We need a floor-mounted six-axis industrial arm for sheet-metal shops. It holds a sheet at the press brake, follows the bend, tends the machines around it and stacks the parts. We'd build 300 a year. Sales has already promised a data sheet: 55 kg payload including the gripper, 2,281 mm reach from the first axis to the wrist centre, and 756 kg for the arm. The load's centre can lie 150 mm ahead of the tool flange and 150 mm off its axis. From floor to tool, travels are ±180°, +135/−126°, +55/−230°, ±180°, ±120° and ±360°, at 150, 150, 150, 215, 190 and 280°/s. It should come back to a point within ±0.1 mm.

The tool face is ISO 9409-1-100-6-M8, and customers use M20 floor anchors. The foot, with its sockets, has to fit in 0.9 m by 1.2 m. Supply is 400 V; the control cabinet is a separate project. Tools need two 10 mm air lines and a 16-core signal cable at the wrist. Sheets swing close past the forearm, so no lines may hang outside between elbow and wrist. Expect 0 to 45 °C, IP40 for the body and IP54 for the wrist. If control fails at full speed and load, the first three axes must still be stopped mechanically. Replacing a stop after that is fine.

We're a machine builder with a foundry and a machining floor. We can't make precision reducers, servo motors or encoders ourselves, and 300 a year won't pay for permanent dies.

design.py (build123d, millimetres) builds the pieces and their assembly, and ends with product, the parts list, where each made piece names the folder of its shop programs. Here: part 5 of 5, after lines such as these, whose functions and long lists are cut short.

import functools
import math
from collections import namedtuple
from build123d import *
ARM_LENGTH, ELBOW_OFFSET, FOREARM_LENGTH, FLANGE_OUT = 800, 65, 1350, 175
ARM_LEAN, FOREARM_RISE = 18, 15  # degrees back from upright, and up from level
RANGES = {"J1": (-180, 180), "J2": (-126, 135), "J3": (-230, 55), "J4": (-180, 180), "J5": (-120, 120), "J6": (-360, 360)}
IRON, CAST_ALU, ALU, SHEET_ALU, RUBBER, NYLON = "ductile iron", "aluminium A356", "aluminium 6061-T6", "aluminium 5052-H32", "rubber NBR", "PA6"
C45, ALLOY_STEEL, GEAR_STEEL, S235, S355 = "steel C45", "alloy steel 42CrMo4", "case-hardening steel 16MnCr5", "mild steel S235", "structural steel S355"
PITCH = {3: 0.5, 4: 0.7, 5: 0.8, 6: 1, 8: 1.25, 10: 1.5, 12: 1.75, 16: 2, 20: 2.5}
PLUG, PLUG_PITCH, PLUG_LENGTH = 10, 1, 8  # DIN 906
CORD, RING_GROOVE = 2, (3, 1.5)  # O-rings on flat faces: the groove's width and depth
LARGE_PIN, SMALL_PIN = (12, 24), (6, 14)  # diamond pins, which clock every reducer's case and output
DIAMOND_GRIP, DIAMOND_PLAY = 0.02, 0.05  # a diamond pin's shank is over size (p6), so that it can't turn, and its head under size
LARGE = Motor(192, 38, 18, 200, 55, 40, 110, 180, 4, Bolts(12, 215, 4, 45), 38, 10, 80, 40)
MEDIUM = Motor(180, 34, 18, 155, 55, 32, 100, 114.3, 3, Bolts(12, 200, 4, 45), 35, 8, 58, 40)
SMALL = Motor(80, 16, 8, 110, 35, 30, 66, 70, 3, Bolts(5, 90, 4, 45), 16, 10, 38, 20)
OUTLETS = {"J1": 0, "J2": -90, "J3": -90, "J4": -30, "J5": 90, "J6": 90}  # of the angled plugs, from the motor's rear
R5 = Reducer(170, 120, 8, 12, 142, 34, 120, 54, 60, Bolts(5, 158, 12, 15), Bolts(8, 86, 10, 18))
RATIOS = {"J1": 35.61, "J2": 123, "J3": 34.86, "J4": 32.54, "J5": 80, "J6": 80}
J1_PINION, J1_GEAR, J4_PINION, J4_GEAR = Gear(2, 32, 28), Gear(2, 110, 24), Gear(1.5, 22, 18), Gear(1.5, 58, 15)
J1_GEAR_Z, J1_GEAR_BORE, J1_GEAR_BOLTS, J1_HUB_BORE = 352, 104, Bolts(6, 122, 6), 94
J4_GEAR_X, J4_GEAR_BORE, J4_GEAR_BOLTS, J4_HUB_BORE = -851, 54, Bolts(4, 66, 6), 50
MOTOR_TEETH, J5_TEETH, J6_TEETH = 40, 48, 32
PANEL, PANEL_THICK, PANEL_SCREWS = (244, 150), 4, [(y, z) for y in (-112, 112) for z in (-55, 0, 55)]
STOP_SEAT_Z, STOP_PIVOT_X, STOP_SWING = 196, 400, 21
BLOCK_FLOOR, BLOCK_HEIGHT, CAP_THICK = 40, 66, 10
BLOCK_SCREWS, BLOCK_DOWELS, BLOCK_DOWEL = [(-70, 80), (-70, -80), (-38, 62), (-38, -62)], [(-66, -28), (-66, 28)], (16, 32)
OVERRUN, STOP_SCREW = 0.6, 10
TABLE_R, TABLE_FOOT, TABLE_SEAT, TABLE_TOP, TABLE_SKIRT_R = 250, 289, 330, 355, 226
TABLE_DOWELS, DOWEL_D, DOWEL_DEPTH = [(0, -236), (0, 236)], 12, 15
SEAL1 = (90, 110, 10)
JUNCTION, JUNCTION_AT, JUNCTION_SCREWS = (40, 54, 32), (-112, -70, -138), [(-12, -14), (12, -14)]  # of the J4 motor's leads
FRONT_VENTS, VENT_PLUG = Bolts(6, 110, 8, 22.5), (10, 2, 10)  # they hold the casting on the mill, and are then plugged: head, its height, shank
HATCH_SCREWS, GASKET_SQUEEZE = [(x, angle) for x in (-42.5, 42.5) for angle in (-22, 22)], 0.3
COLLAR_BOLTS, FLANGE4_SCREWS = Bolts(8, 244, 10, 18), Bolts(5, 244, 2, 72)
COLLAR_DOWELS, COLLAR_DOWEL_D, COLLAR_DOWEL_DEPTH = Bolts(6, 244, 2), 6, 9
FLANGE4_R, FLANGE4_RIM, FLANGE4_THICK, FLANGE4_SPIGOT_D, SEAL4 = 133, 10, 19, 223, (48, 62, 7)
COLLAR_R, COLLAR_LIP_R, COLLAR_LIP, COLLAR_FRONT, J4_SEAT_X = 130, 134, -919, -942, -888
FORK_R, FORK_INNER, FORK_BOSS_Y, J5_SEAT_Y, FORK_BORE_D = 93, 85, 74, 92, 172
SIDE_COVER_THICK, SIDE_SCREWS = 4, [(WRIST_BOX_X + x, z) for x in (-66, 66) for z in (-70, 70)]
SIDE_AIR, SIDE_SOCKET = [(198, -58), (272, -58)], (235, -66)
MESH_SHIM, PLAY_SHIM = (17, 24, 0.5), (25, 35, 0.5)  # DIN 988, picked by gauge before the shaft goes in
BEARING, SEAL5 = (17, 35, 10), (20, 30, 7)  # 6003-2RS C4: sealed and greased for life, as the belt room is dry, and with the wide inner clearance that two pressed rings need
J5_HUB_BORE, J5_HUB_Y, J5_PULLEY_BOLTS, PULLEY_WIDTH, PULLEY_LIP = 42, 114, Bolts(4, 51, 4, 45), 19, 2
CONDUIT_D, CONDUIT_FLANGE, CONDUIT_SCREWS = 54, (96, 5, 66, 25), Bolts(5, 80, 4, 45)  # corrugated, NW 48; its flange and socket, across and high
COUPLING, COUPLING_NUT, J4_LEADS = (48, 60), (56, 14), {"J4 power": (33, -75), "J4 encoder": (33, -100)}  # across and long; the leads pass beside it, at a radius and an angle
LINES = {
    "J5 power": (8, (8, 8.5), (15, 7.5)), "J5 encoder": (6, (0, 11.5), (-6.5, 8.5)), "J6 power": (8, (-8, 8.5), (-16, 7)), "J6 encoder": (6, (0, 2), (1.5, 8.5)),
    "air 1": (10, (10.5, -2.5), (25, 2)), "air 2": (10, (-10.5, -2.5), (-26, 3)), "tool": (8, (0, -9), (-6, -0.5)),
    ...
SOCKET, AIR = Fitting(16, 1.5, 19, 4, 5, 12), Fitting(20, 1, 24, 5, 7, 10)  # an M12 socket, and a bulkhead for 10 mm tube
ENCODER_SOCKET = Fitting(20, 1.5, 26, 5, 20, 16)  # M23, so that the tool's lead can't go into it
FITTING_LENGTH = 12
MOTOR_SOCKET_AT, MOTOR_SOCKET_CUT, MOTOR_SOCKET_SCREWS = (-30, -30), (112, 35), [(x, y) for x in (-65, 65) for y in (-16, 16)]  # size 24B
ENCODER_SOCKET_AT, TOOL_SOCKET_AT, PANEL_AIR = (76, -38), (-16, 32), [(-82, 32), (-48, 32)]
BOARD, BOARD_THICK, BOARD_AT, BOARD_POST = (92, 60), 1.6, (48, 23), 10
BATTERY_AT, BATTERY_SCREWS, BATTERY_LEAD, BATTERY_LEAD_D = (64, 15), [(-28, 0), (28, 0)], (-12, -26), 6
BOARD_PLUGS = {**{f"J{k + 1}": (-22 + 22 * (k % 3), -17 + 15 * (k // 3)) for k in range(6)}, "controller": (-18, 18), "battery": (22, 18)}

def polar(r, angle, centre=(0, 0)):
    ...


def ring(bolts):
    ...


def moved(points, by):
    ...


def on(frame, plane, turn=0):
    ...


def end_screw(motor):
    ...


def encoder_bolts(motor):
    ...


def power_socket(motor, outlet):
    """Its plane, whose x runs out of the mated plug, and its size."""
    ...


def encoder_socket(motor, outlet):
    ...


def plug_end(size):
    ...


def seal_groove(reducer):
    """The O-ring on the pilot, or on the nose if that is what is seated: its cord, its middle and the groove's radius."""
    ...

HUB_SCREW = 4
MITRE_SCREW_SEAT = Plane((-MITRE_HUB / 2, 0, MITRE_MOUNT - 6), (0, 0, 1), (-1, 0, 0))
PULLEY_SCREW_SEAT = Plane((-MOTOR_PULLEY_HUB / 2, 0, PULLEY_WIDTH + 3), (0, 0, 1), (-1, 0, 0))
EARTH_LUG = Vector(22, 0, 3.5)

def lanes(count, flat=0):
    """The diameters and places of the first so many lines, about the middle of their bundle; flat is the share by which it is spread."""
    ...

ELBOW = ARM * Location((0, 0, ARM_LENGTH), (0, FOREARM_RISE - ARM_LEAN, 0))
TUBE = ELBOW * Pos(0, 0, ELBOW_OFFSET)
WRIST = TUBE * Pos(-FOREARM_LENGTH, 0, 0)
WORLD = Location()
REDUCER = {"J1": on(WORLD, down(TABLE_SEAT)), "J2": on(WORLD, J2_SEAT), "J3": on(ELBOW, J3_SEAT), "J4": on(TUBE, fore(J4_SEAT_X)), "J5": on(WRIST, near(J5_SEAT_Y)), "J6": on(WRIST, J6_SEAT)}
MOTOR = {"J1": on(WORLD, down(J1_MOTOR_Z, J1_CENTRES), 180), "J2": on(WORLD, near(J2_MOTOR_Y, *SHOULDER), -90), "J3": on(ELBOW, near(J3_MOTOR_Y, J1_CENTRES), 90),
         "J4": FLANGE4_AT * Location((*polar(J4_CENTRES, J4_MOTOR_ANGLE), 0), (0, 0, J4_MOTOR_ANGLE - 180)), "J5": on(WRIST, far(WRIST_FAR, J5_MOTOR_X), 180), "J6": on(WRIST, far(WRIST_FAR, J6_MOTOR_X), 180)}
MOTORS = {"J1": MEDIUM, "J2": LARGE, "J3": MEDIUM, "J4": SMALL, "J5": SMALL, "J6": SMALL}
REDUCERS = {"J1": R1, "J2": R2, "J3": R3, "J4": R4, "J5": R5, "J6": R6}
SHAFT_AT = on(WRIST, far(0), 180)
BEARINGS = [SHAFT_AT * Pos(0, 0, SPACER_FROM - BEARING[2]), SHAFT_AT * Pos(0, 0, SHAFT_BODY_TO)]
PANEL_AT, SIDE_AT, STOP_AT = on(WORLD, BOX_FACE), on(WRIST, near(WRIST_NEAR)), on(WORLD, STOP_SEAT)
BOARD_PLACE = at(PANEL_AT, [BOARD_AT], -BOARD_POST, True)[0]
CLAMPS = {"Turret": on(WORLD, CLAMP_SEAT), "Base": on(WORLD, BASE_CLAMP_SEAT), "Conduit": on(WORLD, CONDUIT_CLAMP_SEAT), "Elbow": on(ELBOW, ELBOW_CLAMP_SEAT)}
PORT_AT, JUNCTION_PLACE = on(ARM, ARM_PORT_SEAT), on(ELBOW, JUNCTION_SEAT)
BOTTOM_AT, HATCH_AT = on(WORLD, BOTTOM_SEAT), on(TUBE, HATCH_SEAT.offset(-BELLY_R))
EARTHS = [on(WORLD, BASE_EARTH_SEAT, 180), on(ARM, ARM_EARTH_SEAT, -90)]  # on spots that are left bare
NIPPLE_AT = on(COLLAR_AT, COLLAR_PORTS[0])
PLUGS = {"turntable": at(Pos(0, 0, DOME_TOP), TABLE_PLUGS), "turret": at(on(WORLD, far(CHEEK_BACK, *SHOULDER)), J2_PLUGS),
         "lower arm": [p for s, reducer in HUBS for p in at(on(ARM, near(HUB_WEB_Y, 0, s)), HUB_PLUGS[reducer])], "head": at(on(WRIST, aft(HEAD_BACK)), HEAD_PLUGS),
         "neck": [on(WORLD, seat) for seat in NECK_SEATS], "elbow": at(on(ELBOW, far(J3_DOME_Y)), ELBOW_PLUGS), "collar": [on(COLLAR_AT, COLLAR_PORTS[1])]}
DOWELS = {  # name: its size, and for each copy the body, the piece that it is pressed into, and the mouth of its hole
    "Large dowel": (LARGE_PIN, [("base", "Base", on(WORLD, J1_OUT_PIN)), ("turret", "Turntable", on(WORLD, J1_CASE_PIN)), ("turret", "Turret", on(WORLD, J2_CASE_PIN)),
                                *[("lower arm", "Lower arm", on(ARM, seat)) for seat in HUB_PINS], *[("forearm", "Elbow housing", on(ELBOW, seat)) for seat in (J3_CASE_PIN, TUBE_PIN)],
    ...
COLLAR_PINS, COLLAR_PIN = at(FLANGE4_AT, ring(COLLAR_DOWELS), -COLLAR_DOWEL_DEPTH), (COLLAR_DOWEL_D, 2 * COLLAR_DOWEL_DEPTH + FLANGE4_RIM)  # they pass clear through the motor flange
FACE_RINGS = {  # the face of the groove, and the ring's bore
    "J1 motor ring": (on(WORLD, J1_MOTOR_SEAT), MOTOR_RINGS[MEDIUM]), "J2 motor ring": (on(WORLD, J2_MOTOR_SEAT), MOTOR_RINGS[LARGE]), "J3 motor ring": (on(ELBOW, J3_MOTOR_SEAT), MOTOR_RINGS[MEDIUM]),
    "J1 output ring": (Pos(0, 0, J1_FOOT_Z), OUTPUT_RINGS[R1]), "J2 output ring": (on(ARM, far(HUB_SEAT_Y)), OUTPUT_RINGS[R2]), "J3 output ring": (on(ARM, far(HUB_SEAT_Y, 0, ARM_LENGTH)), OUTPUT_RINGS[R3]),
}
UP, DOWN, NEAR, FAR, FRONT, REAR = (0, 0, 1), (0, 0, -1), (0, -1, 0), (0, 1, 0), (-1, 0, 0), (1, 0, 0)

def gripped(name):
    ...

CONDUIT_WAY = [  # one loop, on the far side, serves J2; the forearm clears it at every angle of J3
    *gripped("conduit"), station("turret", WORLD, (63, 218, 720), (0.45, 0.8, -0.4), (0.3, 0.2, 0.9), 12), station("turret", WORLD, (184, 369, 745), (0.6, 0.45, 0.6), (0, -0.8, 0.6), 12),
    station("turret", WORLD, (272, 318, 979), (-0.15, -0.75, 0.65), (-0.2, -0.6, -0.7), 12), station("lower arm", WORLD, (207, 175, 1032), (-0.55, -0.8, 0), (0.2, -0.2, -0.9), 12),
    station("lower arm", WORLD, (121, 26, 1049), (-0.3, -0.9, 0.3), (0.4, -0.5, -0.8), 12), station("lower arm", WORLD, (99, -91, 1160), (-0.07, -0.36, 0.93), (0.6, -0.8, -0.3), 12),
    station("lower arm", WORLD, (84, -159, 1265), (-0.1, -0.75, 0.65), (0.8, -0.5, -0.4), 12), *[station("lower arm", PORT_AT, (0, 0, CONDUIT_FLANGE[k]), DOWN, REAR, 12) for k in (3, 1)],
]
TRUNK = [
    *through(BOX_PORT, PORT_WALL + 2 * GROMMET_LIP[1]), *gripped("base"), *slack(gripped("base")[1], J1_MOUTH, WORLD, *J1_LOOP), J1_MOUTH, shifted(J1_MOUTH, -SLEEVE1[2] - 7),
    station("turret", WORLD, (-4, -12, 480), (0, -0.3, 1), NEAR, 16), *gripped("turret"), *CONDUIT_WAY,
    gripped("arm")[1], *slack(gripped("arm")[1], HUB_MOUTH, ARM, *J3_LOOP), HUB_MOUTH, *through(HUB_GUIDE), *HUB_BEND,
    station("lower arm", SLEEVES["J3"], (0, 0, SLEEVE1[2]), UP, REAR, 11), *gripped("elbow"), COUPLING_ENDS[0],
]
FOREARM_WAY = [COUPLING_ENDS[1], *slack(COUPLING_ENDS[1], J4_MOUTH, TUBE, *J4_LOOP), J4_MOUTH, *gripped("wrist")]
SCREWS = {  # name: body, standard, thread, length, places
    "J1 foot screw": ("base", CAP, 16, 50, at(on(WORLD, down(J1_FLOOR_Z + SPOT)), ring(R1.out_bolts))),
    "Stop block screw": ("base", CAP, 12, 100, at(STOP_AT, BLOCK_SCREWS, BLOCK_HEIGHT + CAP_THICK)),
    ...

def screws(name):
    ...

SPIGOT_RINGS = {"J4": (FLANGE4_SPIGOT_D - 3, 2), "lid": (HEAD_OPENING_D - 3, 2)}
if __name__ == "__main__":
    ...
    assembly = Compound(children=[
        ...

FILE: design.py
        *screws("J1 motor screw"),  # J1 motor screw
        *screws("J2 case screw"),  # J2 case screw
        *screws("J2 motor screw"),  # J2 motor screw
        *screws("Lug screw"),  # Lug screw
        *screws("Turret clamp screw"),  # Turret clamp screw
        *screws("Conduit clamp screw"),  # Conduit clamp screw
        *screws("Stop pin screw"),  # Stop pin screw
        *screws("J1 gear screw"),  # J1 gear screw
        *screws("J3 gear screw"),  # J3 gear screw
        *screws("J1 end screw"),  # J1 end screw
        *screws("J2 end screw"),  # J2 end screw
        *screws("J3 end screw"),  # J3 end screw
        *screws("J2 output screw"),  # J2 output screw
        *screws("J3 output screw"),  # J3 output screw
        *screws("Shoulder stop screw"),  # Shoulder stop screw
        *screws("Elbow stop screw"),  # Elbow stop screw
        *screws("Arm earth screw"),  # Arm earth screw
        *screws("Conduit flange screw"),  # Conduit flange screw
        *screws("Hub cover screw"),  # Hub cover screw
        *screws("Bracket screw"),  # Bracket screw
        *screws("J3 case screw"),  # J3 case screw
        *screws("Elbow clamp screw"),  # Elbow clamp screw
        *screws("Junction screw"),  # Junction screw
        *screws("J3 motor screw"),  # J3 motor screw
        *screws("Tube screw"),  # Tube screw
        *screws("Collar screw"),  # Collar screw
        *screws("Hatch screw"),  # Hatch screw
        *screws("Motor flange screw"),  # Motor flange screw
        *screws("J4 case screw"),  # J4 case screw
        *screws("J4 motor screw"),  # J4 motor screw
        *screws("J4 gear screw"),  # J4 gear screw
        *screws("J4 end screw"),  # J4 end screw
        *screws("J4 output screw"),  # J4 output screw
        *screws("J5 case screw"),  # J5 case screw
        *screws("J5 motor screw"),  # J5 motor screw
        *screws("J6 motor screw"),  # J6 motor screw
        *screws("Tension screw"),  # Tension screw
        *screws("Belt cover screw"),  # Belt cover screw
        *screws("Side cover screw"),  # Side cover screw
        *screws("J5 pulley screw"),  # J5 pulley screw
        *screws("J5 set screw"),  # J5 set screw
        *screws("J6 set screw"),  # J6 set screw
        *screws("Shaft end screw"),  # Shaft end screw
        *screws("Mitre set screw"),  # Mitre set screw
        *screws("J5 output screw"),  # J5 output screw
        *screws("J6 case screw"),  # J6 case screw
        *screws("Lid screw"),  # Lid screw
        *screws("Nose set screw"),  # Nose set screw
        *screws("J1 encoder screw"),  # J1 encoder screw
        *screws("J2 encoder screw"),  # J2 encoder screw
        *screws("J3 encoder screw"),  # J3 encoder screw
        *screws("J4 encoder screw"),  # J4 encoder screw
        *screws("J5 encoder screw"),  # J5 encoder screw
        *screws("J6 encoder screw"),  # J6 encoder screw
        *screws("Flange screw"),  # Flange screw
    ])

    # ============================================================ The product
    def each(name, first=1, last=None):
        return [f"{name}-{k}" for k in range(first, (last or len(SCREWS[name][4])) + 1)]

    def spot(place, x=0, y=0, z=0):
        return [round(v, 3) for v in (place * Pos(x, y, z)).position]

    def way(place, x=0, y=0, z=1):
        return [round(v, 6) for v in (place * Pos(x, y, z)).position - place.position]

    def thread(d, start, end, male=False, pitch=None):
        return {"male": male, "d": d, "pitch": pitch or PITCH[d], "from": [round(v, 3) for v in start], "to": [round(v, 3) for v in end]}

    def tappings(bolts, start, end):
        return [thread(bolts.m, (*p, start), (*p, end)) for p in ring(bolts)]

    def side_tapping(seat):
        return [thread(HUB_SCREW, seat.origin, seat.offset(-8).origin)]

    ORANGE, DARK, STEEL = "#f4622a paint", "#3a3a38 paint", "steel"
    MADE = {
        **dict.fromkeys(["Base", "Turntable", "Turret", "Lower arm", "Elbow housing"], (IRON, ORANGE)),
        **dict.fromkeys(["Forearm tube", "Wrist body", "Belt cover", "Head"], (CAST_ALU, ORANGE)),
        **dict.fromkeys(["Collar", "J4 motor flange", "Head lid", "Nose ring", "Shoulder bracket", "Elbow bracket"], (ALU, ORANGE)),
        **dict.fromkeys(["Stop block", "Shoulder lug"], (C45, ORANGE)), **dict.fromkeys(["Stop pin", "Stop lever"], (ALLOY_STEEL, ORANGE)),
        **dict.fromkeys(["Shoulder stop", "Elbow stop"], (S355, ORANGE)),
        "Stop cap": (S235, ORANGE), **dict.fromkeys(["Lever pad", "Hatch gasket"], (RUBBER, "black rubber")), "J4 liner": (NYLON, "white plastic"),
        **dict.fromkeys(["J1 pinion", "J1 centre gear", "J4 pinion", "J4 centre gear"], (GEAR_STEEL, STEEL)),
        **dict.fromkeys(["J1 sleeve", "J4 sleeve", "Shaft spacer", "Bearing hub"], (C45, STEEL)),
        **dict.fromkeys(["J5 pulley", "J6 pulley"], (ALU, "aluminium")),
        **dict.fromkeys(["Shoulder cover", "Hub cover", "Side cover", "Bottom cover", "Tube hatch"], (SHEET_ALU, ORANGE)),
        "Connector plate": (S235, ORANGE), "Motor plate": (S235, "zinc steel"), "Cross shaft": (ALLOY_STEEL, STEEL),
        "Tool flange": (ALLOY_STEEL, "blackened steel"), "Encoder board": ("FR4", "green plastic"),
    }
    pieces = {name: {"folder": name.lower().replace(" ", "_"), "material": material, "finish": finish} for name, (material, finish) in MADE.items()}
    pieces |= {f"J3 {part}": pieces[f"J1 {part}"] for part in ("sleeve", "pinion", "centre gear")}
    pieces |= {name: {"bought": f"{standard} M{m}x{length}"} for name, (_, standard, m, length, _) in SCREWS.items()}
    for name in ("Hub cover screw", "Side cover screw", "Lid screw", "Nose set screw", "Collar screw", "Belt cover screw", "Stop block screw", "Stop pin screw", "Hatch screw"):
        pieces[name]["finish"] = ORANGE
    pieces["Flange screw"]["finish"] = "blackened steel"

    MOTOR_DATA = {  # name, rated N m, grams of stator, rotor, brake and encoder
        LARGE: ("AC servo motor 400 V 7.5 kW 48 N m 27 A, 3500 rpm at most, 192 frame, with thermal protector and 24 V brake of 50 N m", 48, (18500, 8000, 4400, 600)),
        MEDIUM: ("AC servo motor 400 V 4 kW 25 N m 14 A, 3500 rpm at most, 180 frame, with thermal protector and 24 V brake of 30 N m", 25, (11500, 4800, 3700, 500)),
        SMALL: ("AC servo motor 400 V 1.2 kW 3.8 N m 3 A, 5000 rpm at most, 80 frame, with thermal protector and 24 V brake of 4.5 N m", 3.8, (2100, 900, 700, 200)),
    }
    REDUCER_DATA = {  # name, grams of case, output and input
        "J1": ("hollow cycloidal reducer size 320C, 3136 N m, with main bearings", (21000, 46000, 4500)),
        "J2": ("cycloidal reducer size 500N, 4900 N m, with main bearings", (12500, 43000, 1700)),
        "J3": ("hollow cycloidal reducer size 200C, 1960 N m, with main bearings", (16000, 35100, 4500)),
        "J4": ("hollow cycloidal reducer size 50C, 490 N m, with main bearings for 1764 N m of tilt", (5000, 8400, 1200)),
        "J5": ("hollow strain wave reducer size 40, 268 N m, with crossed roller bearing", (2400, 2200, 800)),
        "J6": ("strain wave reducer size 32, 153 N m, with input shaft and crossed roller bearing", (1400, 1400, 400)),
    }
    INPUT_THREADS = {**dict.fromkeys(["J1", "J3"], (J1_GEAR_BOLTS, TABLE_SEAT - J1_GEAR_Z)), "J4": (J4_GEAR_BOLTS, J4_SEAT_X - J4_GEAR_X + J4_GEAR.width), "J5": (J5_PULLEY_BOLTS, J5_SEAT_Y - J5_HUB_Y)}
    for j, motor in MOTORS.items():
        name, _, grams = MOTOR_DATA[motor]
        for part, g in zip(("stator", "rotor", "brake", "encoder"), grams):
            pieces[f"{j} {part}"] = {"bought": name, "material": "steel", "finish": STEEL if part == "rotor" else DARK, "grams": g}
        pieces[f"{j} encoder"]["bought"] = f"absolute encoder 5 V 0.15 A, 17 bit multi-turn, RS-485, {motor.cap} across"
        pieces[f"{j} brake"]["threads"] = tappings(encoder_bolts(motor), -motor.stator - motor.brake, 10 - motor.stator - motor.brake)
        pieces[f"{j} rotor"]["threads"] = [thread(end_screw(motor), (0, 0, motor.reach), (0, 0, motor.reach - 22))]
        (name, grams), r = REDUCER_DATA[j], REDUCERS[j]
        for part, g in zip(("case", "output", "input"), grams):
            pieces[f"{j} reducer {part}"] = {"bought": f"{name}, {RATIOS[j]}:1", "material": "steel", "finish": ORANGE if part == "case" and j in ("J1", "J2", "J3") else STEEL, "grams": g}
        if j != "J4":
            pieces[f"{j} reducer output"]["threads"] = tappings(r.out_bolts, r.face, r.face - 2 * r.out_bolts.m - 2)
        if j in INPUT_THREADS:
            bolts, end = INPUT_THREADS[j]
            pieces[f"{j} reducer input"]["threads"] = tappings(bolts, end, end + 3 * bolts.m)
        cord, _, floor = seal_groove(r)
        pieces[f"{j} O-ring"] = {"bought": f"ORING {round(2 * floor)}x{cord}"}
    pieces |= {name: {"bought": f"ORING {inside}x{CORD}"} for name, (_, inside) in FACE_RINGS.items()}

    def stock_part(name, material, finish, grams, **more):
        return {"bought": name, "material": material, "finish": finish, "grams": grams, **more}

    def fitting(name, kind, grams):
        return stock_part(name, "brass", ORANGE, grams, threads=[thread(kind.m, (0, 0, 0), (0, 0, -FITTING_LENGTH), True, kind.pitch)])

    def lock_nut(kind, grams):
        return stock_part(f"lock nut M{kind.m} x {kind.pitch}, {kind.flats} across flats", "brass", "nickel", grams, threads=[thread(kind.m, (0, 0, 0), (0, 0, kind.nut), pitch=kind.pitch)])

    def diamond_pin(d, length, grams):
        return stock_part(f"hardened dowel pin {d} p6 x {length} with diamond head {d - DIAMOND_PLAY:g}", "steel", STEEL, grams)

    PLUG_THREAD = [thread(PLUG, (0, 0, 0), (0, 0, -PLUG_LENGTH), True, PLUG_PITCH)]  # tapered, drawn straight
    pieces |= {
        "Motor flange O-ring": {"bought": "ORING {}x{}".format(*SPIGOT_RINGS["J4"])},
        "Lid O-ring": {"bought": "ORING {}x{}".format(*SPIGOT_RINGS["lid"])},
        **{name: stock_part("lip seal DIN 3760 {}x{}x{} FKM".format(*size), "rubber FKM", "brown rubber", g) for name, size, g in (("J1 lip seal", SEAL1, 40), ("J3 lip seal", SEAL1, 40), ("J4 lip seal", SEAL4, 14), ("Shaft lip seal", SEAL5, 5))},
        **{name: stock_part("sealed ball bearing 6003-2RS C4, greased for life", "steel", STEEL, g) for name, g in (("Bearing inner ring", 11), ("Bearing outer ring", 28))},
        "Turret dowel": {"bought": f"ISO2338 {DOWEL_D}x30"}, "Stop dowel": {"bought": "ISO2338 {}x{}".format(*BLOCK_DOWEL)}, "Collar dowel": {"bought": f"ISO2338 {COLLAR_DOWEL_D}x28"},
        "Large dowel": diamond_pin(*LARGE_PIN, 17), "Small dowel": diamond_pin(*SMALL_PIN, 2.4), "Collar diamond pin": diamond_pin(*COLLAR_PIN, 4.4),
        **{name: stock_part("hardened dowel pin ISO 8734 {}x{}".format(*DOWELS[name][0]), "steel", STEEL, g) for name, g in (("Lug dowel", 27), ("Fork dowel", 98))},
        "Collar washer": {"bought": "ISO7089 M8", "finish": ORANGE}, "J5 output washer": {"bought": "ISO7089 M8"},
        **{name: stock_part("shim ring DIN 988 {}x{}x{}".format(*size), "steel", STEEL, g) for name, size, g in (("Mesh shim", MESH_SHIM, 1), ("Play shim", PLAY_SHIM, 2))},
        "Key": stock_part("parallel key DIN 6885 A 5x5x12", "steel", STEEL, 2),
        "Large end washer": stock_part("shaft end washer 44 for M8", "steel", STEEL, 60), "Small end washer": stock_part("shaft end washer 23 for M5", "steel", STEEL, 11),
        "Mitre gear": stock_part("hardened mitre gear module 2, 24 teeth, bore 17", "steel", STEEL, 140, threads=side_tapping(MITRE_SCREW_SEAT)),
        "Motor pulley": stock_part("timing pulley HTD 40-5M-15, bore 16", "aluminium", "aluminium", 170, threads=side_tapping(PULLEY_SCREW_SEAT)),
        "J5 belt": stock_part("timing belt HTD 600-5M-15", "rubber CR", "black rubber", 35), "J6 belt": stock_part("timing belt HTD 740-5M-15", "rubber CR", "black rubber", 43),
        "Grease plug": stock_part("taper plug DIN 906 M10 x 1", "steel", ORANGE, 4, threads=PLUG_THREAD),
        "Grease nipple": stock_part("grease nipple DIN 71412 A M10 x 1", "steel", ORANGE, 7, threads=PLUG_THREAD),
        "Pivot screw": stock_part("shoulder screw ISO 7379 16 x 50, M12", "steel", ORANGE, 130, threads=[thread(12, (0, 0, 0), (0, 0, -18), True)]),
        "Signal socket": fitting("M12 panel socket, 17 poles, 30 V 1.5 A, thread M16 x 1.5", SOCKET, 20), "Socket nut": lock_nut(SOCKET, 4),
        "Encoder socket": fitting("M23 panel socket, 17 poles, 125 V 7 A, thread M20 x 1.5", ENCODER_SOCKET, 40), "Encoder socket nut": lock_nut(ENCODER_SOCKET, 9),
        "Air fitting": fitting("push-in bulkhead for 10 mm tube, M20 x 1", AIR, 40), "Air nut": lock_nut(AIR, 8),
        "Ring terminal": stock_part("crimp ring terminal for 4 mm2, 6.4 hole", "copper", "nickel", 2),
        "Motor socket": stock_part("modular heavy-duty connector size 24B with hood, 690 V: 3 poles 70 A, 6 poles 40 A, 9 poles 16 A, 12 poles 10 A and earth", "aluminium", ORANGE, 650),
        "Battery box": stock_part("holder for one AA, with cover and lead", "ABS", "black plastic", 40),
        "Cell": stock_part("lithium primary cell ER14505, 3.6 V", "steel", "grey plastic", 19),
        **{name: stock_part(f"slit cable entry grommet for an 80 hole in a 12 wall, {lines} lines", RUBBER, "black rubber", g) for name, lines, g in (("Grommet", 3, 80), ("Box grommet", 16, 95))},
        "Wrist coupling": stock_part("keyed hybrid coupling with screw lock, 12 poles 630 V 16 A, 28 signal poles and two contacts for 10 mm air tube", "aluminium", "nickel", 280),
        "Vent plug": stock_part("push-in blanking plug for a 6.6 hole", RUBBER, "black rubber", 0.6),
        "Hub guide": stock_part("edge guard 2 x 20, cut to length", RUBBER, "black rubber", 6),
        **{name: stock_part(f"slit multi-cable clamp insert {size}", RUBBER, "black rubber", g)
           for name, size, g in (("Trunk insert", "66, 16 lines", 58), ("Arm insert", "60, 12 lines", 55), ("Elbow insert", "66, 11 lines", 69), ("Wrist insert", "42, 7 lines", 26))},
        "Conduit sleeve": stock_part("slit clamp insert 66 for conduit NW 48", RUBBER, "black rubber", 30),
        "Conduit flange": stock_part("flange fitting for corrugated conduit NW 48", NYLON, "black plastic", 55),
        "Junction block": stock_part("keyed cable coupling, 6 poles 630 V 16 A and 6 signal poles, for two M4 screws", NYLON, "black plastic", 80),
        "Sleeve liner": stock_part("split rubber bush 66 x 80 x 22", RUBBER, "black rubber", 40),
        "Harness clamp": stock_part("saddle clamp for a 66 insert", "steel", "zinc steel", 130),
        "Standoff": stock_part("hexagon standoff M3 x 10, male-female", "brass", "brass", 2, threads=[thread(3, (0, 0, 0), (0, 0, -PANEL_THICK), True), thread(3, (0, 0, BOARD_POST), (0, 0, BOARD_POST - 7))]),
    }

    def plugs(where):
        before = sum(len(PLUGS[key]) for key in list(PLUGS)[:list(PLUGS).index(where)])
        return each("Grease plug", before + 1, before + len(PLUGS[where]))

    def fixed_parts(j):
        return [f"{j} stator-1", f"{j} brake-1", f"{j} encoder-1"]

    bodies = {
        "base": [],
        "stop lever": ["Stop lever-1"],
        "turret": ["Turret-1", "Turntable-1", "Turret dowel-1", "J1 lip seal-1", "Stop pin-1", "Shoulder lug-1", "J1 reducer case-1", "J2 reducer case-1", "J1 O-ring-1", "J2 O-ring-1",
                   *fixed_parts("J1"), *fixed_parts("J2"), "J1 motor ring-1", "J2 motor ring-1", *plugs("turntable"), *plugs("turret"), "Harness clamp-1", "Harness clamp-3", "Trunk insert-1", "Conduit sleeve-1"],
        "J1 input": ["J1 reducer input-1", "J1 centre gear-1"],
        "J1 rotor": ["J1 rotor-1", "J1 pinion-1", "Large end washer-1"],
        "J2 rotor": ["J2 rotor-1", "J2 reducer input-1"],
        "lower arm": ["Lower arm-1", "J2 reducer output-1", "J3 reducer output-1", "Shoulder cover-1", "Hub cover-1", *each("Shoulder bracket", 1, 2), "Elbow bracket-1", "Shoulder stop-1", "Elbow stop-1", *plugs("lower arm"),
                      "J2 output ring-1", "J3 output ring-1", "Ring terminal-2", "J3 sleeve-1", *each("Sleeve liner", 3, 4), "Conduit flange-1", "Arm insert-1", "Hub guide-1"],
        "J3 input": ["J3 reducer input-1", "J3 centre gear-1"],
        "J3 rotor": ["J3 rotor-1", "J3 pinion-1", "Large end washer-2"],
        "forearm": ["Elbow housing-1", "Forearm tube-1", "J4 motor flange-1", "Collar-1", "Collar dowel-1", "Collar diamond pin-1", "J3 reducer case-1", "J4 reducer case-1", "J3 O-ring-1", "J4 O-ring-1", "J3 lip seal-1", "J4 lip seal-1",
                    *fixed_parts("J3"), *fixed_parts("J4"), "Motor flange O-ring-1", "J3 motor ring-1", "Grease nipple-1", *plugs("elbow"), *plugs("collar"), *each("Collar washer", 1, COLLAR_BOLTS.count),
                    "Harness clamp-4", "Elbow insert-1", "Junction block-1", "Grommet-1", "Wrist coupling-1", *each("Vent plug", 1, FRONT_VENTS.count), "Tube hatch-1", "Hatch gasket-1", "J4 liner-1"],
        "J4 input": ["J4 reducer input-1", "J4 centre gear-1"],
        "J4 rotor": ["J4 rotor-1", "J4 pinion-1", "Small end washer-1"],
        "wrist": ["Wrist body-1", "J4 reducer output-1", "J4 sleeve-1", "Side cover-1", "Belt cover-1", *each("Motor plate", 1, 2), "J5 reducer case-1", "J5 O-ring-1", "J5 belt-1", "J6 belt-1",
                  *fixed_parts("J5"), *fixed_parts("J6"), "Signal socket-2", "Socket nut-2", *each("Air fitting", 3, 4), *each("Air nut", 3, 4), "Wrist insert-1"],
        "J5 input": ["J5 reducer input-1", "J5 pulley-1", "Bearing hub-1", "Bearing outer ring-2"],
        "J5 rotor": ["J5 rotor-1", "Motor pulley-1"],
        "J6 rotor": ["J6 rotor-1", "Motor pulley-2"],
        "head": ["Head-1", "J5 reducer output-1", "Head lid-1", "Lid O-ring-1", "Bearing outer ring-1", "Shaft lip seal-1", "J6 reducer case-1", "J6 O-ring-1", "Nose ring-1", *plugs("head"),
                 "Play shim-1", *each("J5 output washer", 1, R5.out_bolts.count)],
        "cross shaft": ["Cross shaft-1", "Shaft spacer-1", "Mesh shim-1", *each("Key", 1, 2), *each("Bearing inner ring", 1, 2), "Mitre gear-1", "J6 pulley-1", "Small end washer-2"],
        "J6 input": ["J6 reducer input-1", "Mitre gear-2"],
        "flange": ["Tool flange-1", "J6 reducer output-1"],
    }
    for name, (body, *_) in SCREWS.items():
        bodies[body] += each(name)
    CLOCKING = {f"{name}-{k}": copy for name, (_, copies) in DOWELS.items() for k, copy in enumerate(copies, 1)}
    for dowel, (body, *_) in CLOCKING.items():
        bodies[body].append(dowel)

    def hinge(name, carrier, body, place, axis=None, **more):
        return {"name": name, "type": "hinge", "on": carrier, "moves": body, "at": spot(place), "axis": axis or way(place), **more}

    POSE = {"J2": -ARM_LEAN, "J3": ARM_LEAN - FOREARM_RISE}
    LINKS = ["base", "turret", "lower arm", "forearm", "wrist", "head", "flange"]
    AHEAD, BEHIND = way(TUBE, -1, 0, 0), way(TUBE, 1, 0, 0)
    joints = [hinge(j, LINKS[k], LINKS[k + 1], REDUCER[j], UP if j == "J1" else None, range=[v - POSE.get(j, 0) for v in RANGES[j]]) for k, j in enumerate(RANGES)]
    joints += [
        hinge("stop lever", "base", "stop lever", STOP_AT * Pos(0, 0, BLOCK_FLOOR), range=[-STOP_SWING, STOP_SWING]),
        hinge("J1 input", "turret", "J1 input", REDUCER["J1"], UP), hinge("J1 rotor", "turret", "J1 rotor", MOTOR["J1"], UP),
        hinge("J2 rotor", "turret", "J2 rotor", MOTOR["J2"]), hinge("J3 input", "forearm", "J3 input", REDUCER["J3"]), hinge("J3 rotor", "forearm", "J3 rotor", MOTOR["J3"]),
        hinge("J4 input", "forearm", "J4 input", REDUCER["J4"]), hinge("J4 rotor", "forearm", "J4 rotor", MOTOR["J4"]),
        hinge("J5 input", "wrist", "J5 input", REDUCER["J5"]), hinge("J5 rotor", "wrist", "J5 rotor", MOTOR["J5"], NEAR),
        hinge("J6 input", "head", "J6 input", REDUCER["J6"]), hinge("cross shaft", "head", "cross shaft", BEARINGS[0], NEAR), hinge("J6 rotor", "wrist", "J6 rotor", MOTOR["J6"], NEAR),
    ]
    # A cycloidal unit's output turns with its input, a strain wave unit's against it; on J1 and J3 it is the case that moves.
    SENSE = {"J1": -1, "J2": 1, "J3": -1, "J4": 1, "J5": -1, "J6": -1}
    couples = [{"follows": f"{j} rotor" if j == "J2" else f"{j} input", "drive": j, "ratio": SENSE[j] * RATIOS[j], "between": [f"{j} reducer input-1", f"{j} reducer output-1"], "unit": True} for j in RANGES]
    couples += [
        *[{"follows": f"{j} rotor", "drive": f"{j} input", "ratio": -J1_GEAR.teeth / J1_PINION.teeth, "between": [f"{j} pinion-1", f"{j} centre gear-1"]} for j in ("J1", "J3")],
        {"follows": "J4 rotor", "drive": "J4 input", "ratio": -J4_GEAR.teeth / J4_PINION.teeth, "between": ["J4 pinion-1", "J4 centre gear-1"]},
        {"follows": "J5 rotor", "drive": "J5 input", "between": ["Motor pulley-1", "J5 pulley-1"], "belt": "J5 belt-1"},
        {"follows": "cross shaft", "drive": "J6 input", "ratio": -1, "between": ["Mitre gear-1", "Mitre gear-2"]},
        {"follows": "J6 rotor", "drive": "cross shaft", "between": ["Motor pulley-2", "J6 pulley-1"], "belt": "J6 belt-1"},  # this motor also makes up for the turn of J5
    ]

    # Rated torque: the motor's, times the whole ratio, times the efficiency, and no more than the reducer's. The peak is 2.5 times that.
    STAGES = {**dict.fromkeys(["J1", "J3"], J1_GEAR.teeth / J1_PINION.teeth), "J4": J4_GEAR.teeth / J4_PINION.teeth, "J5": J5_TEETH / MOTOR_TEETH, "J6": J6_TEETH / MOTOR_TEETH}
    DRIVE_DATA = {"J1": (0.8, 3136, 150), "J2": (0.84, 4900, 150), "J3": (0.8, 1960, 150), "J4": (0.8, 490, 215), "J5": (0.72, 268, 190), "J6": (0.68, 153, 280)}
    drives = []

    for j, (efficiency, limit, speed) in DRIVE_DATA.items():
        rated = int(min(MOTOR_DATA[MOTORS[j]][1] * RATIOS[j] * STAGES.get(j, 1) * efficiency, limit))
        drives.append({"joint": j, "by": [f"{j} stator-1", f"{j} rotor-1"], "rated": rated, "peak": int(2.5 * rated), "speed": speed, "brake": True, **({"with": "J5"} if j == "J6" else {})})

    joins = [[a, b, "press"] for a, b in [
        ("J1 sleeve-1", "Base-1"), ("J3 sleeve-1", "Lower arm-1"), ("J4 sleeve-1", "Wrist body-1"), ("J4 liner-1", "J4 motor flange-1"), ("Wrist insert-1", "J4 sleeve-1"), ("Grommet-1", "Elbow housing-1"),
        ("J1 lip seal-1", "Turntable-1"), ("J3 lip seal-1", "Elbow housing-1"), ("J4 lip seal-1", "J4 motor flange-1"), ("Shaft lip seal-1", "Head-1"),
        ("Turret dowel-1", "Turntable-1"), ("Collar dowel-1", "Forearm tube-1"), ("Collar diamond pin-1", "Forearm tube-1"), *[(d, "Stop block-1") for d in each("Stop dowel", 1, 2)],
        *[(dowel, f"{piece}-1") for dowel, (_, piece, _) in CLOCKING.items()], *zip(each("Sleeve liner", 1, 4), ["J1 sleeve-1"] * 2 + ["J3 sleeve-1"] * 2),
        ("Box grommet-1", "Base-1"), ("Wrist coupling-1", "Grommet-1"), ("Arm insert-1", "Lower arm-1"), *[(plug, "Elbow housing-1") for plug in each("Vent plug", 1, FRONT_VENTS.count)],
        *[(inner, "Cross shaft-1") for inner in each("Bearing inner ring", 1, 2)], ("Bearing outer ring-2", "Bearing hub-1")]]
    joins += [[insert, clamp, "clamp"] for insert, clamp in zip(["Trunk insert-1", "Trunk insert-2", "Conduit sleeve-1", "Elbow insert-1"], each("Harness clamp", 1, 4))]
    joins += [*[[pad, "Stop block-1", "glue"] for pad in each("Lever pad", 1, 2)], ["Hub guide-1", "Lower arm-1", "glue"]]
    stops = [{"joint": "stop lever", "at": side * STOP_SWING, "between": ["Stop lever-1", pad]} for side, pad in zip((-1, 1), each("Lever pad", 1, 2))]
    stops += [{"joint": j, "at": RANGES[j][k] - POSE[j] + side * OVERRUN, "between": pair}
              for j, pair in (("J2", ["Shoulder stop-1", "Shoulder lug-1"]), ("J3", ["Elbow stop-1", "Elbow housing-1"])) for k, side in enumerate((-1, 1))]

    # ---- Order of assembly
    def put(copies, direction=None, travel=100):
        return {"put": [copies] if isinstance(copies, str) else copies, **({"from": direction, "travel": travel} if direction else {})}

    def fit(name, first=1, last=None):
        """Screws go in along their own axis."""
        return put(each(name, first, last), way(SCREWS[name][4][first - 1]), SCREWS[name][3] + 10)

    def group(name, *steps):
        return {"group": name, "steps": list(steps)}

    def stretched(copy):
        """Rings are stretched on, belts slipped over slack pulleys and the grommet folded in: none is cut open"""
        return {"put": [copy], "in_place": "opened"}

    def motor(j):
        return [put([f"{j} {part}-1" for part in ("stator", "brake", "rotor")]), put(f"{j} encoder-1", way(MOTOR[j], 0, 0, -1), 30), fit(f"{j} encoder screw")]

    def reducer(j):
        return [put([f"{j} reducer {part}-1" for part in ("case", "output", "input")]), stretched(f"{j} O-ring-1")]

    def lay(name):
        return put(f"{name}-1", way(FACE_RINGS[name][0]), 10)

    def earth(k, screw):
        return [put(f"Ring terminal-{k}", way(EARTHS[k - 1]), 10), fit(screw)]

    def wrist_motor(j, k):
        return [put(f"Motor plate-{k}", FAR, 20), fit("Tension screw", 4 * k - 3, 4 * k), group(f"{j} motor", *motor(j)), put(f"@{j} motor", NEAR, 260), {**fit(f"{j} motor screw"), "travel": 220},
                put(f"Motor pulley-{k}", FAR, 50), fit(f"{j} set screw")]

    def pinned(piece):
        return [put(dowel, way(place), 14) for dowel, (_, host, place) in CLOCKING.items() if host == piece]

    def hollow_reducer(j, back):
        return group(f"{j} reducer", *reducer(j), put(f"{j} centre gear-1", back, 20), fit(f"{j} gear screw"))

    def geared_motor(j, k):
        return group(f"{j} motor", *motor(j), put(f"{j} pinion-1", way(MOTOR[j]), 60), put(f"Large end washer-{k}", way(MOTOR[j]), 20), fit(f"{j} end screw"))

    def clamp(name, insert):
        return [put(insert, way(CLAMPS[name]), 70), put(f"Harness clamp-{list(CLAMPS).index(name) + 1}", way(CLAMPS[name]), 70), fit(f"{name} clamp screw")]

    def bearing(k):
        return [f"Bearing inner ring-{k}", f"Bearing outer ring-{k}"]

    KEY_WAY = way(SHAFT_AT, 1, 0, 0)
    wrist_steps = [
        put("Wrist body-1"), put("J4 sleeve-1", BEHIND, 30), *pinned("Wrist body"),
        group("J5 reducer", *reducer("J5")), put("@J5 reducer", NEAR, 60), fit("J5 case screw"),
        group("head", put("Head-1"), put("Shaft lip seal-1", FAR, 50), put(plugs("head"), BEHIND, 20), *pinned("Head")), put("@head", NEAR, 60),
        put(each("J5 output washer", 1, R5.out_bolts.count), NEAR, 130), fit("J5 output screw"),
        group("J6 reducer", *reducer("J6")), put("@J6 reducer", AHEAD, 110), fit("J6 case screw"),
        {"put": ["Mitre gear-2"], "path": [way(WRIST, 24, 0, 0), way(WRIST, 0, -130, 0)]}, {**fit("Mitre set screw"), "travel": 90},
        group("cross shaft", put("Cross shaft-1"), put("Mesh shim-1", NEAR, 80), put("Key-1", KEY_WAY, 20), put("Mitre gear-1", NEAR, 80), put("Shaft spacer-1", NEAR, 60), put(bearing(1), NEAR, 30)),
        put("@cross shaft", NEAR, 260),
        group("lid", put("Head lid-1"), stretched("Lid O-ring-1"), put("Play shim-1", FAR, 20)), put("@lid", NEAR, 40), fit("Lid screw"),
        # The shaft's end thread draws this bearing on, through a sleeve on its inner ring
        group("J5 pulley", put("Bearing hub-1"), put(bearing(2), NEAR, 30), put("J5 pulley-1", FAR, 30)), put("@J5 pulley", FAR, 50), fit("J5 pulley screw"),
        put("Nose ring-1", AHEAD, 70), *[fit("Nose set screw", k, k) for k in (1, 2, 3)],
        group("tool flange", put("Tool flange-1"), *pinned("Tool flange")), put("@tool flange", AHEAD, 30), fit("Flange screw"),
        *wrist_motor("J5", 1), *wrist_motor("J6", 2), stretched("J5 belt-1"),
        put("Key-2", KEY_WAY, 20), put("J6 pulley-1", FAR, 30), put("Small end washer-2", FAR, 20), fit("Shaft end screw"), stretched("J6 belt-1"),
        put("Belt cover-1", FAR, 70), fit("Belt cover screw"),
    ]
    forearm_steps = [
        group("wrist", *wrist_steps), put("@wrist"),
        group("collar", put("Collar-1"), *pinned("Collar"), group("J4 reducer", *reducer("J4")), put("@J4 reducer", BEHIND, 130), fit("J4 case screw"),
              put("Grease nipple-1", way(NIPPLE_AT), 20), put(plugs("collar"), way(PLUGS["collar"][0]), 20)),
        put("@collar", BEHIND, 140), fit("J4 output screw"), put("J4 centre gear-1", BEHIND, 60), fit("J4 gear screw"),
        group("J4 drive", *motor("J4"), put("J4 motor flange-1", AHEAD, 50), fit("J4 motor screw"), put("J4 liner-1", AHEAD, 200), put("J4 lip seal-1", AHEAD, 120), stretched("Motor flange O-ring-1"),
              put("J4 pinion-1", AHEAD, 40), put("Small end washer-1", AHEAD, 20), fit("J4 end screw")),
        put("@J4 drive", BEHIND, 150), fit("Motor flange screw"),
        # The wrist's lines are drawn through the liner now, tied in their loop, and led out through the tube with the J4 motor's two leads; the steps can't list them
        group("tube", put("Forearm tube-1"), put(["Collar dowel-1", "Collar diamond pin-1"], AHEAD, 20)), put("@tube", BEHIND, 200),
        *[step for k in range(1, COLLAR_BOLTS.count + 1) for step in (put(f"Collar washer-{k}", BEHIND, 10), fit("Collar screw", k, k))],
        # The J4 motor's leads are plugged on through the hatch
        put("Hatch gasket-1", way(HATCH_AT), 20), put("Tube hatch-1", way(HATCH_AT), 20), *[fit("Hatch screw", k, k) for k in range(1, len(HATCH_SCREWS) + 1)],
        group("elbow", put("Elbow housing-1"), *pinned("Elbow housing"), put("J3 lip seal-1", FAR, 30), put(plugs("elbow"), FAR, 20), put(each("Vent plug", 1, FRONT_VENTS.count), AHEAD, 30)),
        put("@elbow", BEHIND, 30), {**fit("Tube screw"), "travel": 560},
        put("Junction block-1", FAR, 20), fit("Junction screw"),
        hollow_reducer("J3", FAR), put("@J3 reducer", NEAR, 130), fit("J3 case screw"),
        lay("J3 motor ring"), geared_motor("J3", 2), put("@J3 motor", FAR, 300), fit("J3 motor screw"),
    ]
    order = [
        put("Base-1"), put("J1 sleeve-1", UP, 80), put("Sleeve liner-1", DOWN, 30), put("Sleeve liner-2", UP, 30), lay("J1 output ring"), *pinned("Base"),
        *[put(plug, way(place), 25) for plug, place in zip(plugs("neck"), PLUGS["neck"])],
        group("turret", put("Turntable-1"), put("J1 lip seal-1", UP, 30), put("Turret dowel-1", UP, 30), *pinned("Turntable"), put(plugs("turntable"), UP, 20), put("Turret-1", UP, 70),
              hollow_reducer("J1", UP), put("@J1 reducer", DOWN, 110), fit("J1 case screw"), fit("J1 pad screw"), put("Stop pin-1", DOWN, 50), fit("Stop pin screw")),
        put("@turret", UP, 190), fit("J1 foot screw"),
        lay("J1 motor ring"), geared_motor("J1", 1), put("@J1 motor", UP, 300), fit("J1 motor screw"),
        *pinned("Turret"), put("Shoulder lug-1", NEAR, 20), fit("Lug screw"), put(plugs("turret"), FAR, 20),
        group("J2 reducer", *reducer("J2")), put("@J2 reducer", NEAR, 170), fit("J2 case screw"),
        lay("J2 motor ring"), group("J2 motor", *motor("J2")), put("@J2 motor", FAR, 200), fit("J2 motor screw"), fit("J2 end screw"),
        group("lower arm", put("Lower arm-1"), put("J3 sleeve-1", FAR, 70), put("Sleeve liner-3", NEAR, 30), put("Sleeve liner-4", FAR, 30), *pinned("Lower arm"), lay("J2 output ring"), lay("J3 output ring"),
              put("Shoulder stop-1", FAR, 20), fit("Shoulder stop screw"), put("Elbow stop-1", FAR, 40), fit("Elbow stop screw"), put("Hub guide-1", NEAR, 45)),
        put("@lower arm", NEAR, 40), fit("J2 output screw"),
        group("forearm", *forearm_steps), put("@forearm", FAR, 190), fit("J3 output screw"), put(plugs("lower arm"), NEAR, 20),
        group("stop block", put("Stop block-1"), put(each("Stop dowel", 1, 2), DOWN, 20), put(each("Lever pad", 1, 2), UP, 30)), put("@stop block", UP, 40),
        put("Stop lever-1", REAR, 220), put("Stop cap-1", UP, 20), put("Pivot screw-1", UP, 80), fit("Stop block screw"),
        # The harness is drawn in here, while the wrist's side, both hubs and the base are open and no clamp is on; the steps can't list it
        # Each axis stands at the middle of its range (J3 at -87.5 degrees) when its clamps are closed on the untwisted lines.
        {"put": ["Wrist insert-1"], "path": [way(WRIST, -52, 0, 0), way(WRIST, 0, -60, 0), way(WRIST, -4, -80, 0)]}, stretched("Grommet-1"), {"put": ["Wrist coupling-1"], "path": [way(TUBE, 110, 0, 0), way(TUBE, 0, 200, 0)]},
        *clamp("Elbow", "Elbow insert-1"), *earth(2, "Arm earth screw"), put("Arm insert-1", FAR, 30), stretched("Box grommet-1"),
        put("Conduit flange-1", FAR, 20), fit("Conduit flange screw"), *clamp("Conduit", "Conduit sleeve-1"), *clamp("Turret", "Trunk insert-1"), *clamp("Base", "Trunk insert-2"), *earth(1, "Base earth screw"),
        put("Bottom cover-1", DOWN, 30), fit("Bottom screw"),
        group("side cover", put("Side cover-1"), put(["Signal socket-2", *each("Air fitting", 3, 4)], NEAR, 30), put(["Socket nut-2", *each("Air nut", 3, 4)], FAR, 20)),
        put("@side cover", NEAR, 20), fit("Side cover screw"),
        group("shoulder cover", put("Shoulder cover-1"), put(each("Shoulder bracket", 1, 2), NEAR, 20), fit("Bracket screw", 1, 4)), put("@shoulder cover", NEAR, 120),
        group("hub cover", put("Hub cover-1"), put("Elbow bracket-1", NEAR, 20), fit("Bracket screw", 5, 6)), put("@hub cover", NEAR, 120), fit("Hub cover screw"),
        group("connector plate", put("Connector plate-1"), put("Motor socket-1", REAR, 30), fit("Socket screw"), put(["Signal socket-1", "Encoder socket-1", *each("Air fitting", 1, 2)], REAR, 30),
              put(["Socket nut-1", "Encoder socket nut-1", *each("Air nut", 1, 2), *each("Standoff", 1, 4)], FRONT, 20), group("battery", put("Battery box-1"), put("Cell-1", FRONT, 20)), put("@battery", REAR, 20),
              fit("Battery screw"), put("Encoder board-1", FRONT, 20), fit("Board screw")),
        put("@connector plate", REAR, 50), fit("Plate screw"),
    ]

    # ---- Harness: each line keeps its lane along the trunk, and leaves it by points of its own
    def point(body, frame, place, heading):
        return [body, [round(v, 1) for v in spot(frame, *place)], [round(v, 3) for v in Vector(way(frame, *heading)).normalized()]]

    def along(name, stations):
        return [(s.body, s.place, (*lanes(s.count, s.flat)[name][1], 0), DOWN) for s in stations if list(LINES).index(name) < s.count]

    def cable(d, finish, *points):
        return {"d": d, "finish": finish, "through": [point(*p) for p in points]}

    def line(name, finish, start, *branch):
        """A line to the wrist is in two lengths, which meet in the coupling at the elbow's port."""
        d, trunk, forearm = LINES[name][0], [start, *along(name, TRUNK)], along(name, FOREARM_WAY)
        return [cable(d, finish, *trunk), cable(d, finish, *forearm, *branch)] if forearm else [cable(d, finish, *trunk, *branch)]

    def j4_lead(name, finish, z, socket, in_elbow, in_tube):
        port = [(s.body, s.place, (*polar(*J4_LEADS[name]), 0), DOWN) for s in gripped("port")]
        return cable(LINES[name][0], finish, on_junction(12, z, NEAR), *in_elbow, *port, *in_tube, into_plug("J4", socket))

    def from_plate(place, by=(0, 0)):
        return "base", PANEL_AT, (*moved([place], by)[0], PANEL_THICK - FITTING_LENGTH), DOWN

    def on_board(plug, heading=UP):
        return "base", BOARD_PLACE, (*BOARD_PLUGS[plug], BOARD_THICK + 6), heading

    def on_junction(x, z, heading):
        return "forearm", JUNCTION_PLACE, (x, -JUNCTION[1] / 2, z), heading

    def into_plug(j, socket):
        plane, size = socket(MOTORS[j], OUTLETS[j])
        return SCREWS[f"{j} motor screw"][0], on(MOTOR[j], plane), plug_end(size), FRONT

    def power(j, pin, *branch):
        return line(f"{j} power", "black rubber", from_plate(MOTOR_SOCKET_AT, pin), *branch)

    def encoder(j, *branch):
        return line(f"{j} encoder", "dark green rubber", on_board(j), *branch)

    def to_tool(name, finish, start, end, *branch):
        return line(name, finish, from_plate(start), *branch, ("wrist", SIDE_AT, (*end, SIDE_COVER_THICK - FITTING_LENGTH), UP))

    def on_earth(k):
        return LINKS[2 * k], EARTHS[k], tuple(EARTH_LUG), FRONT

    # The cabinet, which is left out, takes 400 V three-phase, 10 kVA on average and 25 for a second; its stop buttons, gate and enabling switch cut the six amplifiers and the brake rail in two channels.
    # Motor rail: 560 V DC link, one amplifier an axis, through the motor socket. The large motors give 1.8 N m/A, so 330 V of the link's 396 V rms at 150 degrees a second;
    #   their rated power is at 1500 rpm, and full torque at full speed is a short-time duty.
    #   J1, J3: 14 A rated, 35 A peak, 40 A poles, 4G4; J2: 27 A, 67 A, 70 A poles, 4G6; J4, J5, J6: 3 A, 7.5 A, 16 A poles, 4G0.75. The green-yellow core earths each motor and its link.
    #   The base and the lower arm carry no motor, and have an earth wire of 4 mm2 each.
    # Brake rail: 24 V, 6 A, one output an axis (1.2 A large, 0.4 A small), on a pair in each motor cable. The encoder reports the winding's thermal protector.
    # Encoder rail: 24 V, 0.3 A, through the encoder socket to the board, whose converter gives 5 V, 1.2 A; one RS-485 input an axis, and a six-core cable from the board to each encoder.
    # Backup rail: 3.6 V, under 1 mA, from the battery box through the board's fuse and diode to the six encoders.
    # Tool: 16 cores (24 V, 1.5 A a core) and two 10 mm air lines, from the connector plate to the wrist's side cover.
    # The J4 motor's two leads part at the junction block and the wrist's seven lines at the coupling, both in the open elbow.
    cables = [
        *power("J1", (44, 6), ("turret", WORLD, (62, -18, 746), (0.7, 1.1, 0.2)), ("turret", WORLD, (105, 54, 721), (0.9, 1.5, -0.6)), into_plug("J1", power_socket)),
        *encoder("J1", ("turret", WORLD, (85, -14, 702), (0.8, 1.1, -0.3)), into_plug("J1", encoder_socket)),
        *power("J2", (20, 6), ("turret", WORLD, (6, -48, 719), (-0.1, 0.7, 0.7)), ("turret", WORLD, (-1, -9, 739), (-0.1, 1.1, 0.2)), ("turret", WORLD, (-9, 54, 734), (-0.1, 1.1, 0)),
               ("turret", WORLD, (-11, 98, 752), (0, 0.7, 0.7)), into_plug("J2", power_socket)),
        *encoder("J2", ("turret", WORLD, (-40, -40, 720), (-0.6, 1, 0.1)), ("turret", WORLD, (-62, 110, 730), (0, 1, 0.2)), into_plug("J2", encoder_socket)),
        *power("J3", (-4, 6), ("forearm", ELBOW, (-223, 40, -8), (-0.3, 0.9, -0.1)), ("forearm", ELBOW, (-185, 129, -2), (1, 0.5, 0.3)), ("forearm", ELBOW, (-102, 127, 44), (1, -0.8, 1.8)),
               ("forearm", ELBOW, (-11, 75, 115), (1.4, -0.6, -0.4)), into_plug("J3", power_socket)),
        *encoder("J3", ("forearm", ELBOW, (-192, 28, 26), (0, 1.2, 1.1)), ("forearm", ELBOW, (-125, 54, 48), (1.4, 0.3, 0.1)), ("forearm", ELBOW, (-1, 80, 64), (1.2, 0.3, -0.1)), into_plug("J3", encoder_socket)),
        *power("J4", (-26, 8), ("forearm", ELBOW, (-198, -23, -34), (0, 0, -0.9)), ("forearm", ELBOW, (-169, -32, -70), (1.1, -0.4, -0.2)), on_junction(-12, 22, FAR)),
        *encoder("J4", ("forearm", ELBOW, (-199, -17, -47), (-0.1, -0.3, -0.5)), ("forearm", ELBOW, (-154, -48, -80), (1.2, -0.7, -0.3)), on_junction(-12, 9, FAR)),
        *power("J5", (-40, 8), ("wrist", WRIST, (300, 2, 54), FRONT), into_plug("J5", power_socket)),
        *encoder("J5", ("wrist", WRIST, (305, -40, 68), (-1, -0.4, 0)), into_plug("J5", encoder_socket)),
        *power("J6", (-26, -8), into_plug("J6", power_socket)),
        *encoder("J6", ("wrist", WRIST, (345, -26, 18), (-1, -1.1, 0.7)), into_plug("J6", encoder_socket)),
        *to_tool("air 1", "blue plastic", PANEL_AIR[0], SIDE_AIR[0], ("wrist", WRIST, (295, 22, -58), FRONT)),
        *to_tool("air 2", "blue plastic", PANEL_AIR[1], SIDE_AIR[1], ("wrist", WRIST, (328, -32, -34), (-0.8, -0.4, -0.5))),
        *to_tool("tool", "grey rubber", TOOL_SOCKET_AT, SIDE_SOCKET, ("wrist", WRIST, (298, 0, -66), (-1, 0, -0.1))),
        *line("earth", "#9acd32 plastic", from_plate(MOTOR_SOCKET_AT, (-40, -8)), on_earth(1)),
        cable(5, "#9acd32 plastic", from_plate(MOTOR_SOCKET_AT, (46, -10)), ("base", PANEL_AT, (25, -40, -25), (0.6, 0, -0.4)), on_earth(0)),
        cable(8, "dark green rubber", from_plate(ENCODER_SOCKET_AT), ("base", PANEL_AT, (70, -28, -38), (-0.5, 0.5, -0.7)), ("base", PANEL_AT, (50, -13, -47), (-0.8, 0.6, 0.1)),
              ("base", PANEL_AT, (36, -1, -38), (-0.5, 0.5, 0.7)), on_board("controller", DOWN)),
        cable(3, "red rubber", ("base", PANEL_AT, (*moved([BATTERY_LEAD], BATTERY_AT)[0], -1), DOWN), ("base", PANEL_AT, (49, -15, -53), (0.8, 0.8, -0.6)), on_board("battery", DOWN)),
        j4_lead("J4 power", "black rubber", 9, power_socket, [("forearm", ELBOW, (-162, -20, -49), (-0.7, 0.5, 0.9)), ("forearm", ELBOW, (-206, -2, -10), (-0.7, 0.1, 0.5))],
                [("forearm", TUBE, (-411, 45, -15), (-1.3, 0.1, 0.2)), ("forearm", TUBE, (-624, 63, 12), (-1, 0.1, 0))]),
        j4_lead("J4 encoder", "dark green rubber", 22, encoder_socket, [("forearm", ELBOW, (-145, -25, -70), (-0.6, 0.4, 0.5)), ("forearm", ELBOW, (-226, -4, -2), (-0.7, 0, 0.6))],
                [("forearm", TUBE, (-419, 47, -29), (-1.1, 0.1, 0.1)), ("forearm", TUBE, (-610, 59, -2), (-1, 0.1, 0.1))]),
        cable(CONDUIT_D, "black plastic", *[(s.body, s.place, (0, 0, 0), DOWN) for s in CONDUIT_WAY]),
    ]

    product = {
        "name": "Six-axis industrial arm, 55 kg, 2281 mm",
        "yearly": 300,
        "pieces": pieces, "bodies": bodies, "joins": joins, "joints": joints, "couples": couples, "drives": drives,
        "stops": stops,
        "followers": [{"joint": "stop lever", "between": ["Stop lever-1", "Stop pin-1"], "pushed": True}],
        "tools": [{"on": "Tool flange-1", "at": spot(WRIST, -FLANGE_OUT), "payload_kg": 55}],
        "cables": cables, "order": order,
        "show": [
            {"move": {"J2": 55, "J3": -10, "J5": 60}, "seconds": 1.3},
            {"move": {"J2": 30, "J3": -20, "J5": -65, "J6": 90}, "seconds": 1.1},
            {"move": {"J1": 95, "J2": 10, "J3": 0, "J4": 180, "J5": -40, "J6": 360}, "seconds": 1.5},
            {"move": {"J1": 95, "J2": 55, "J3": 5, "J4": 180, "J5": -55, "J6": 180}, "seconds": 1},
            {"move": dict.fromkeys(RANGES, 0), "seconds": 1.5},
        ],
        "stands": False, "mounted": ["Base-1"],
        "spec": {"grams": 756000, "volts": 400, "ip": 40,  # the body's class; the wrist's is IP54
                 "mates": [["Tool flange-1", "PCD 100"]], "loads": [{"on": "Tool flange-1", "newtons": 540, "way": DOWN, "at": spot(WRIST, -FLANGE_OUT)}]},
    }
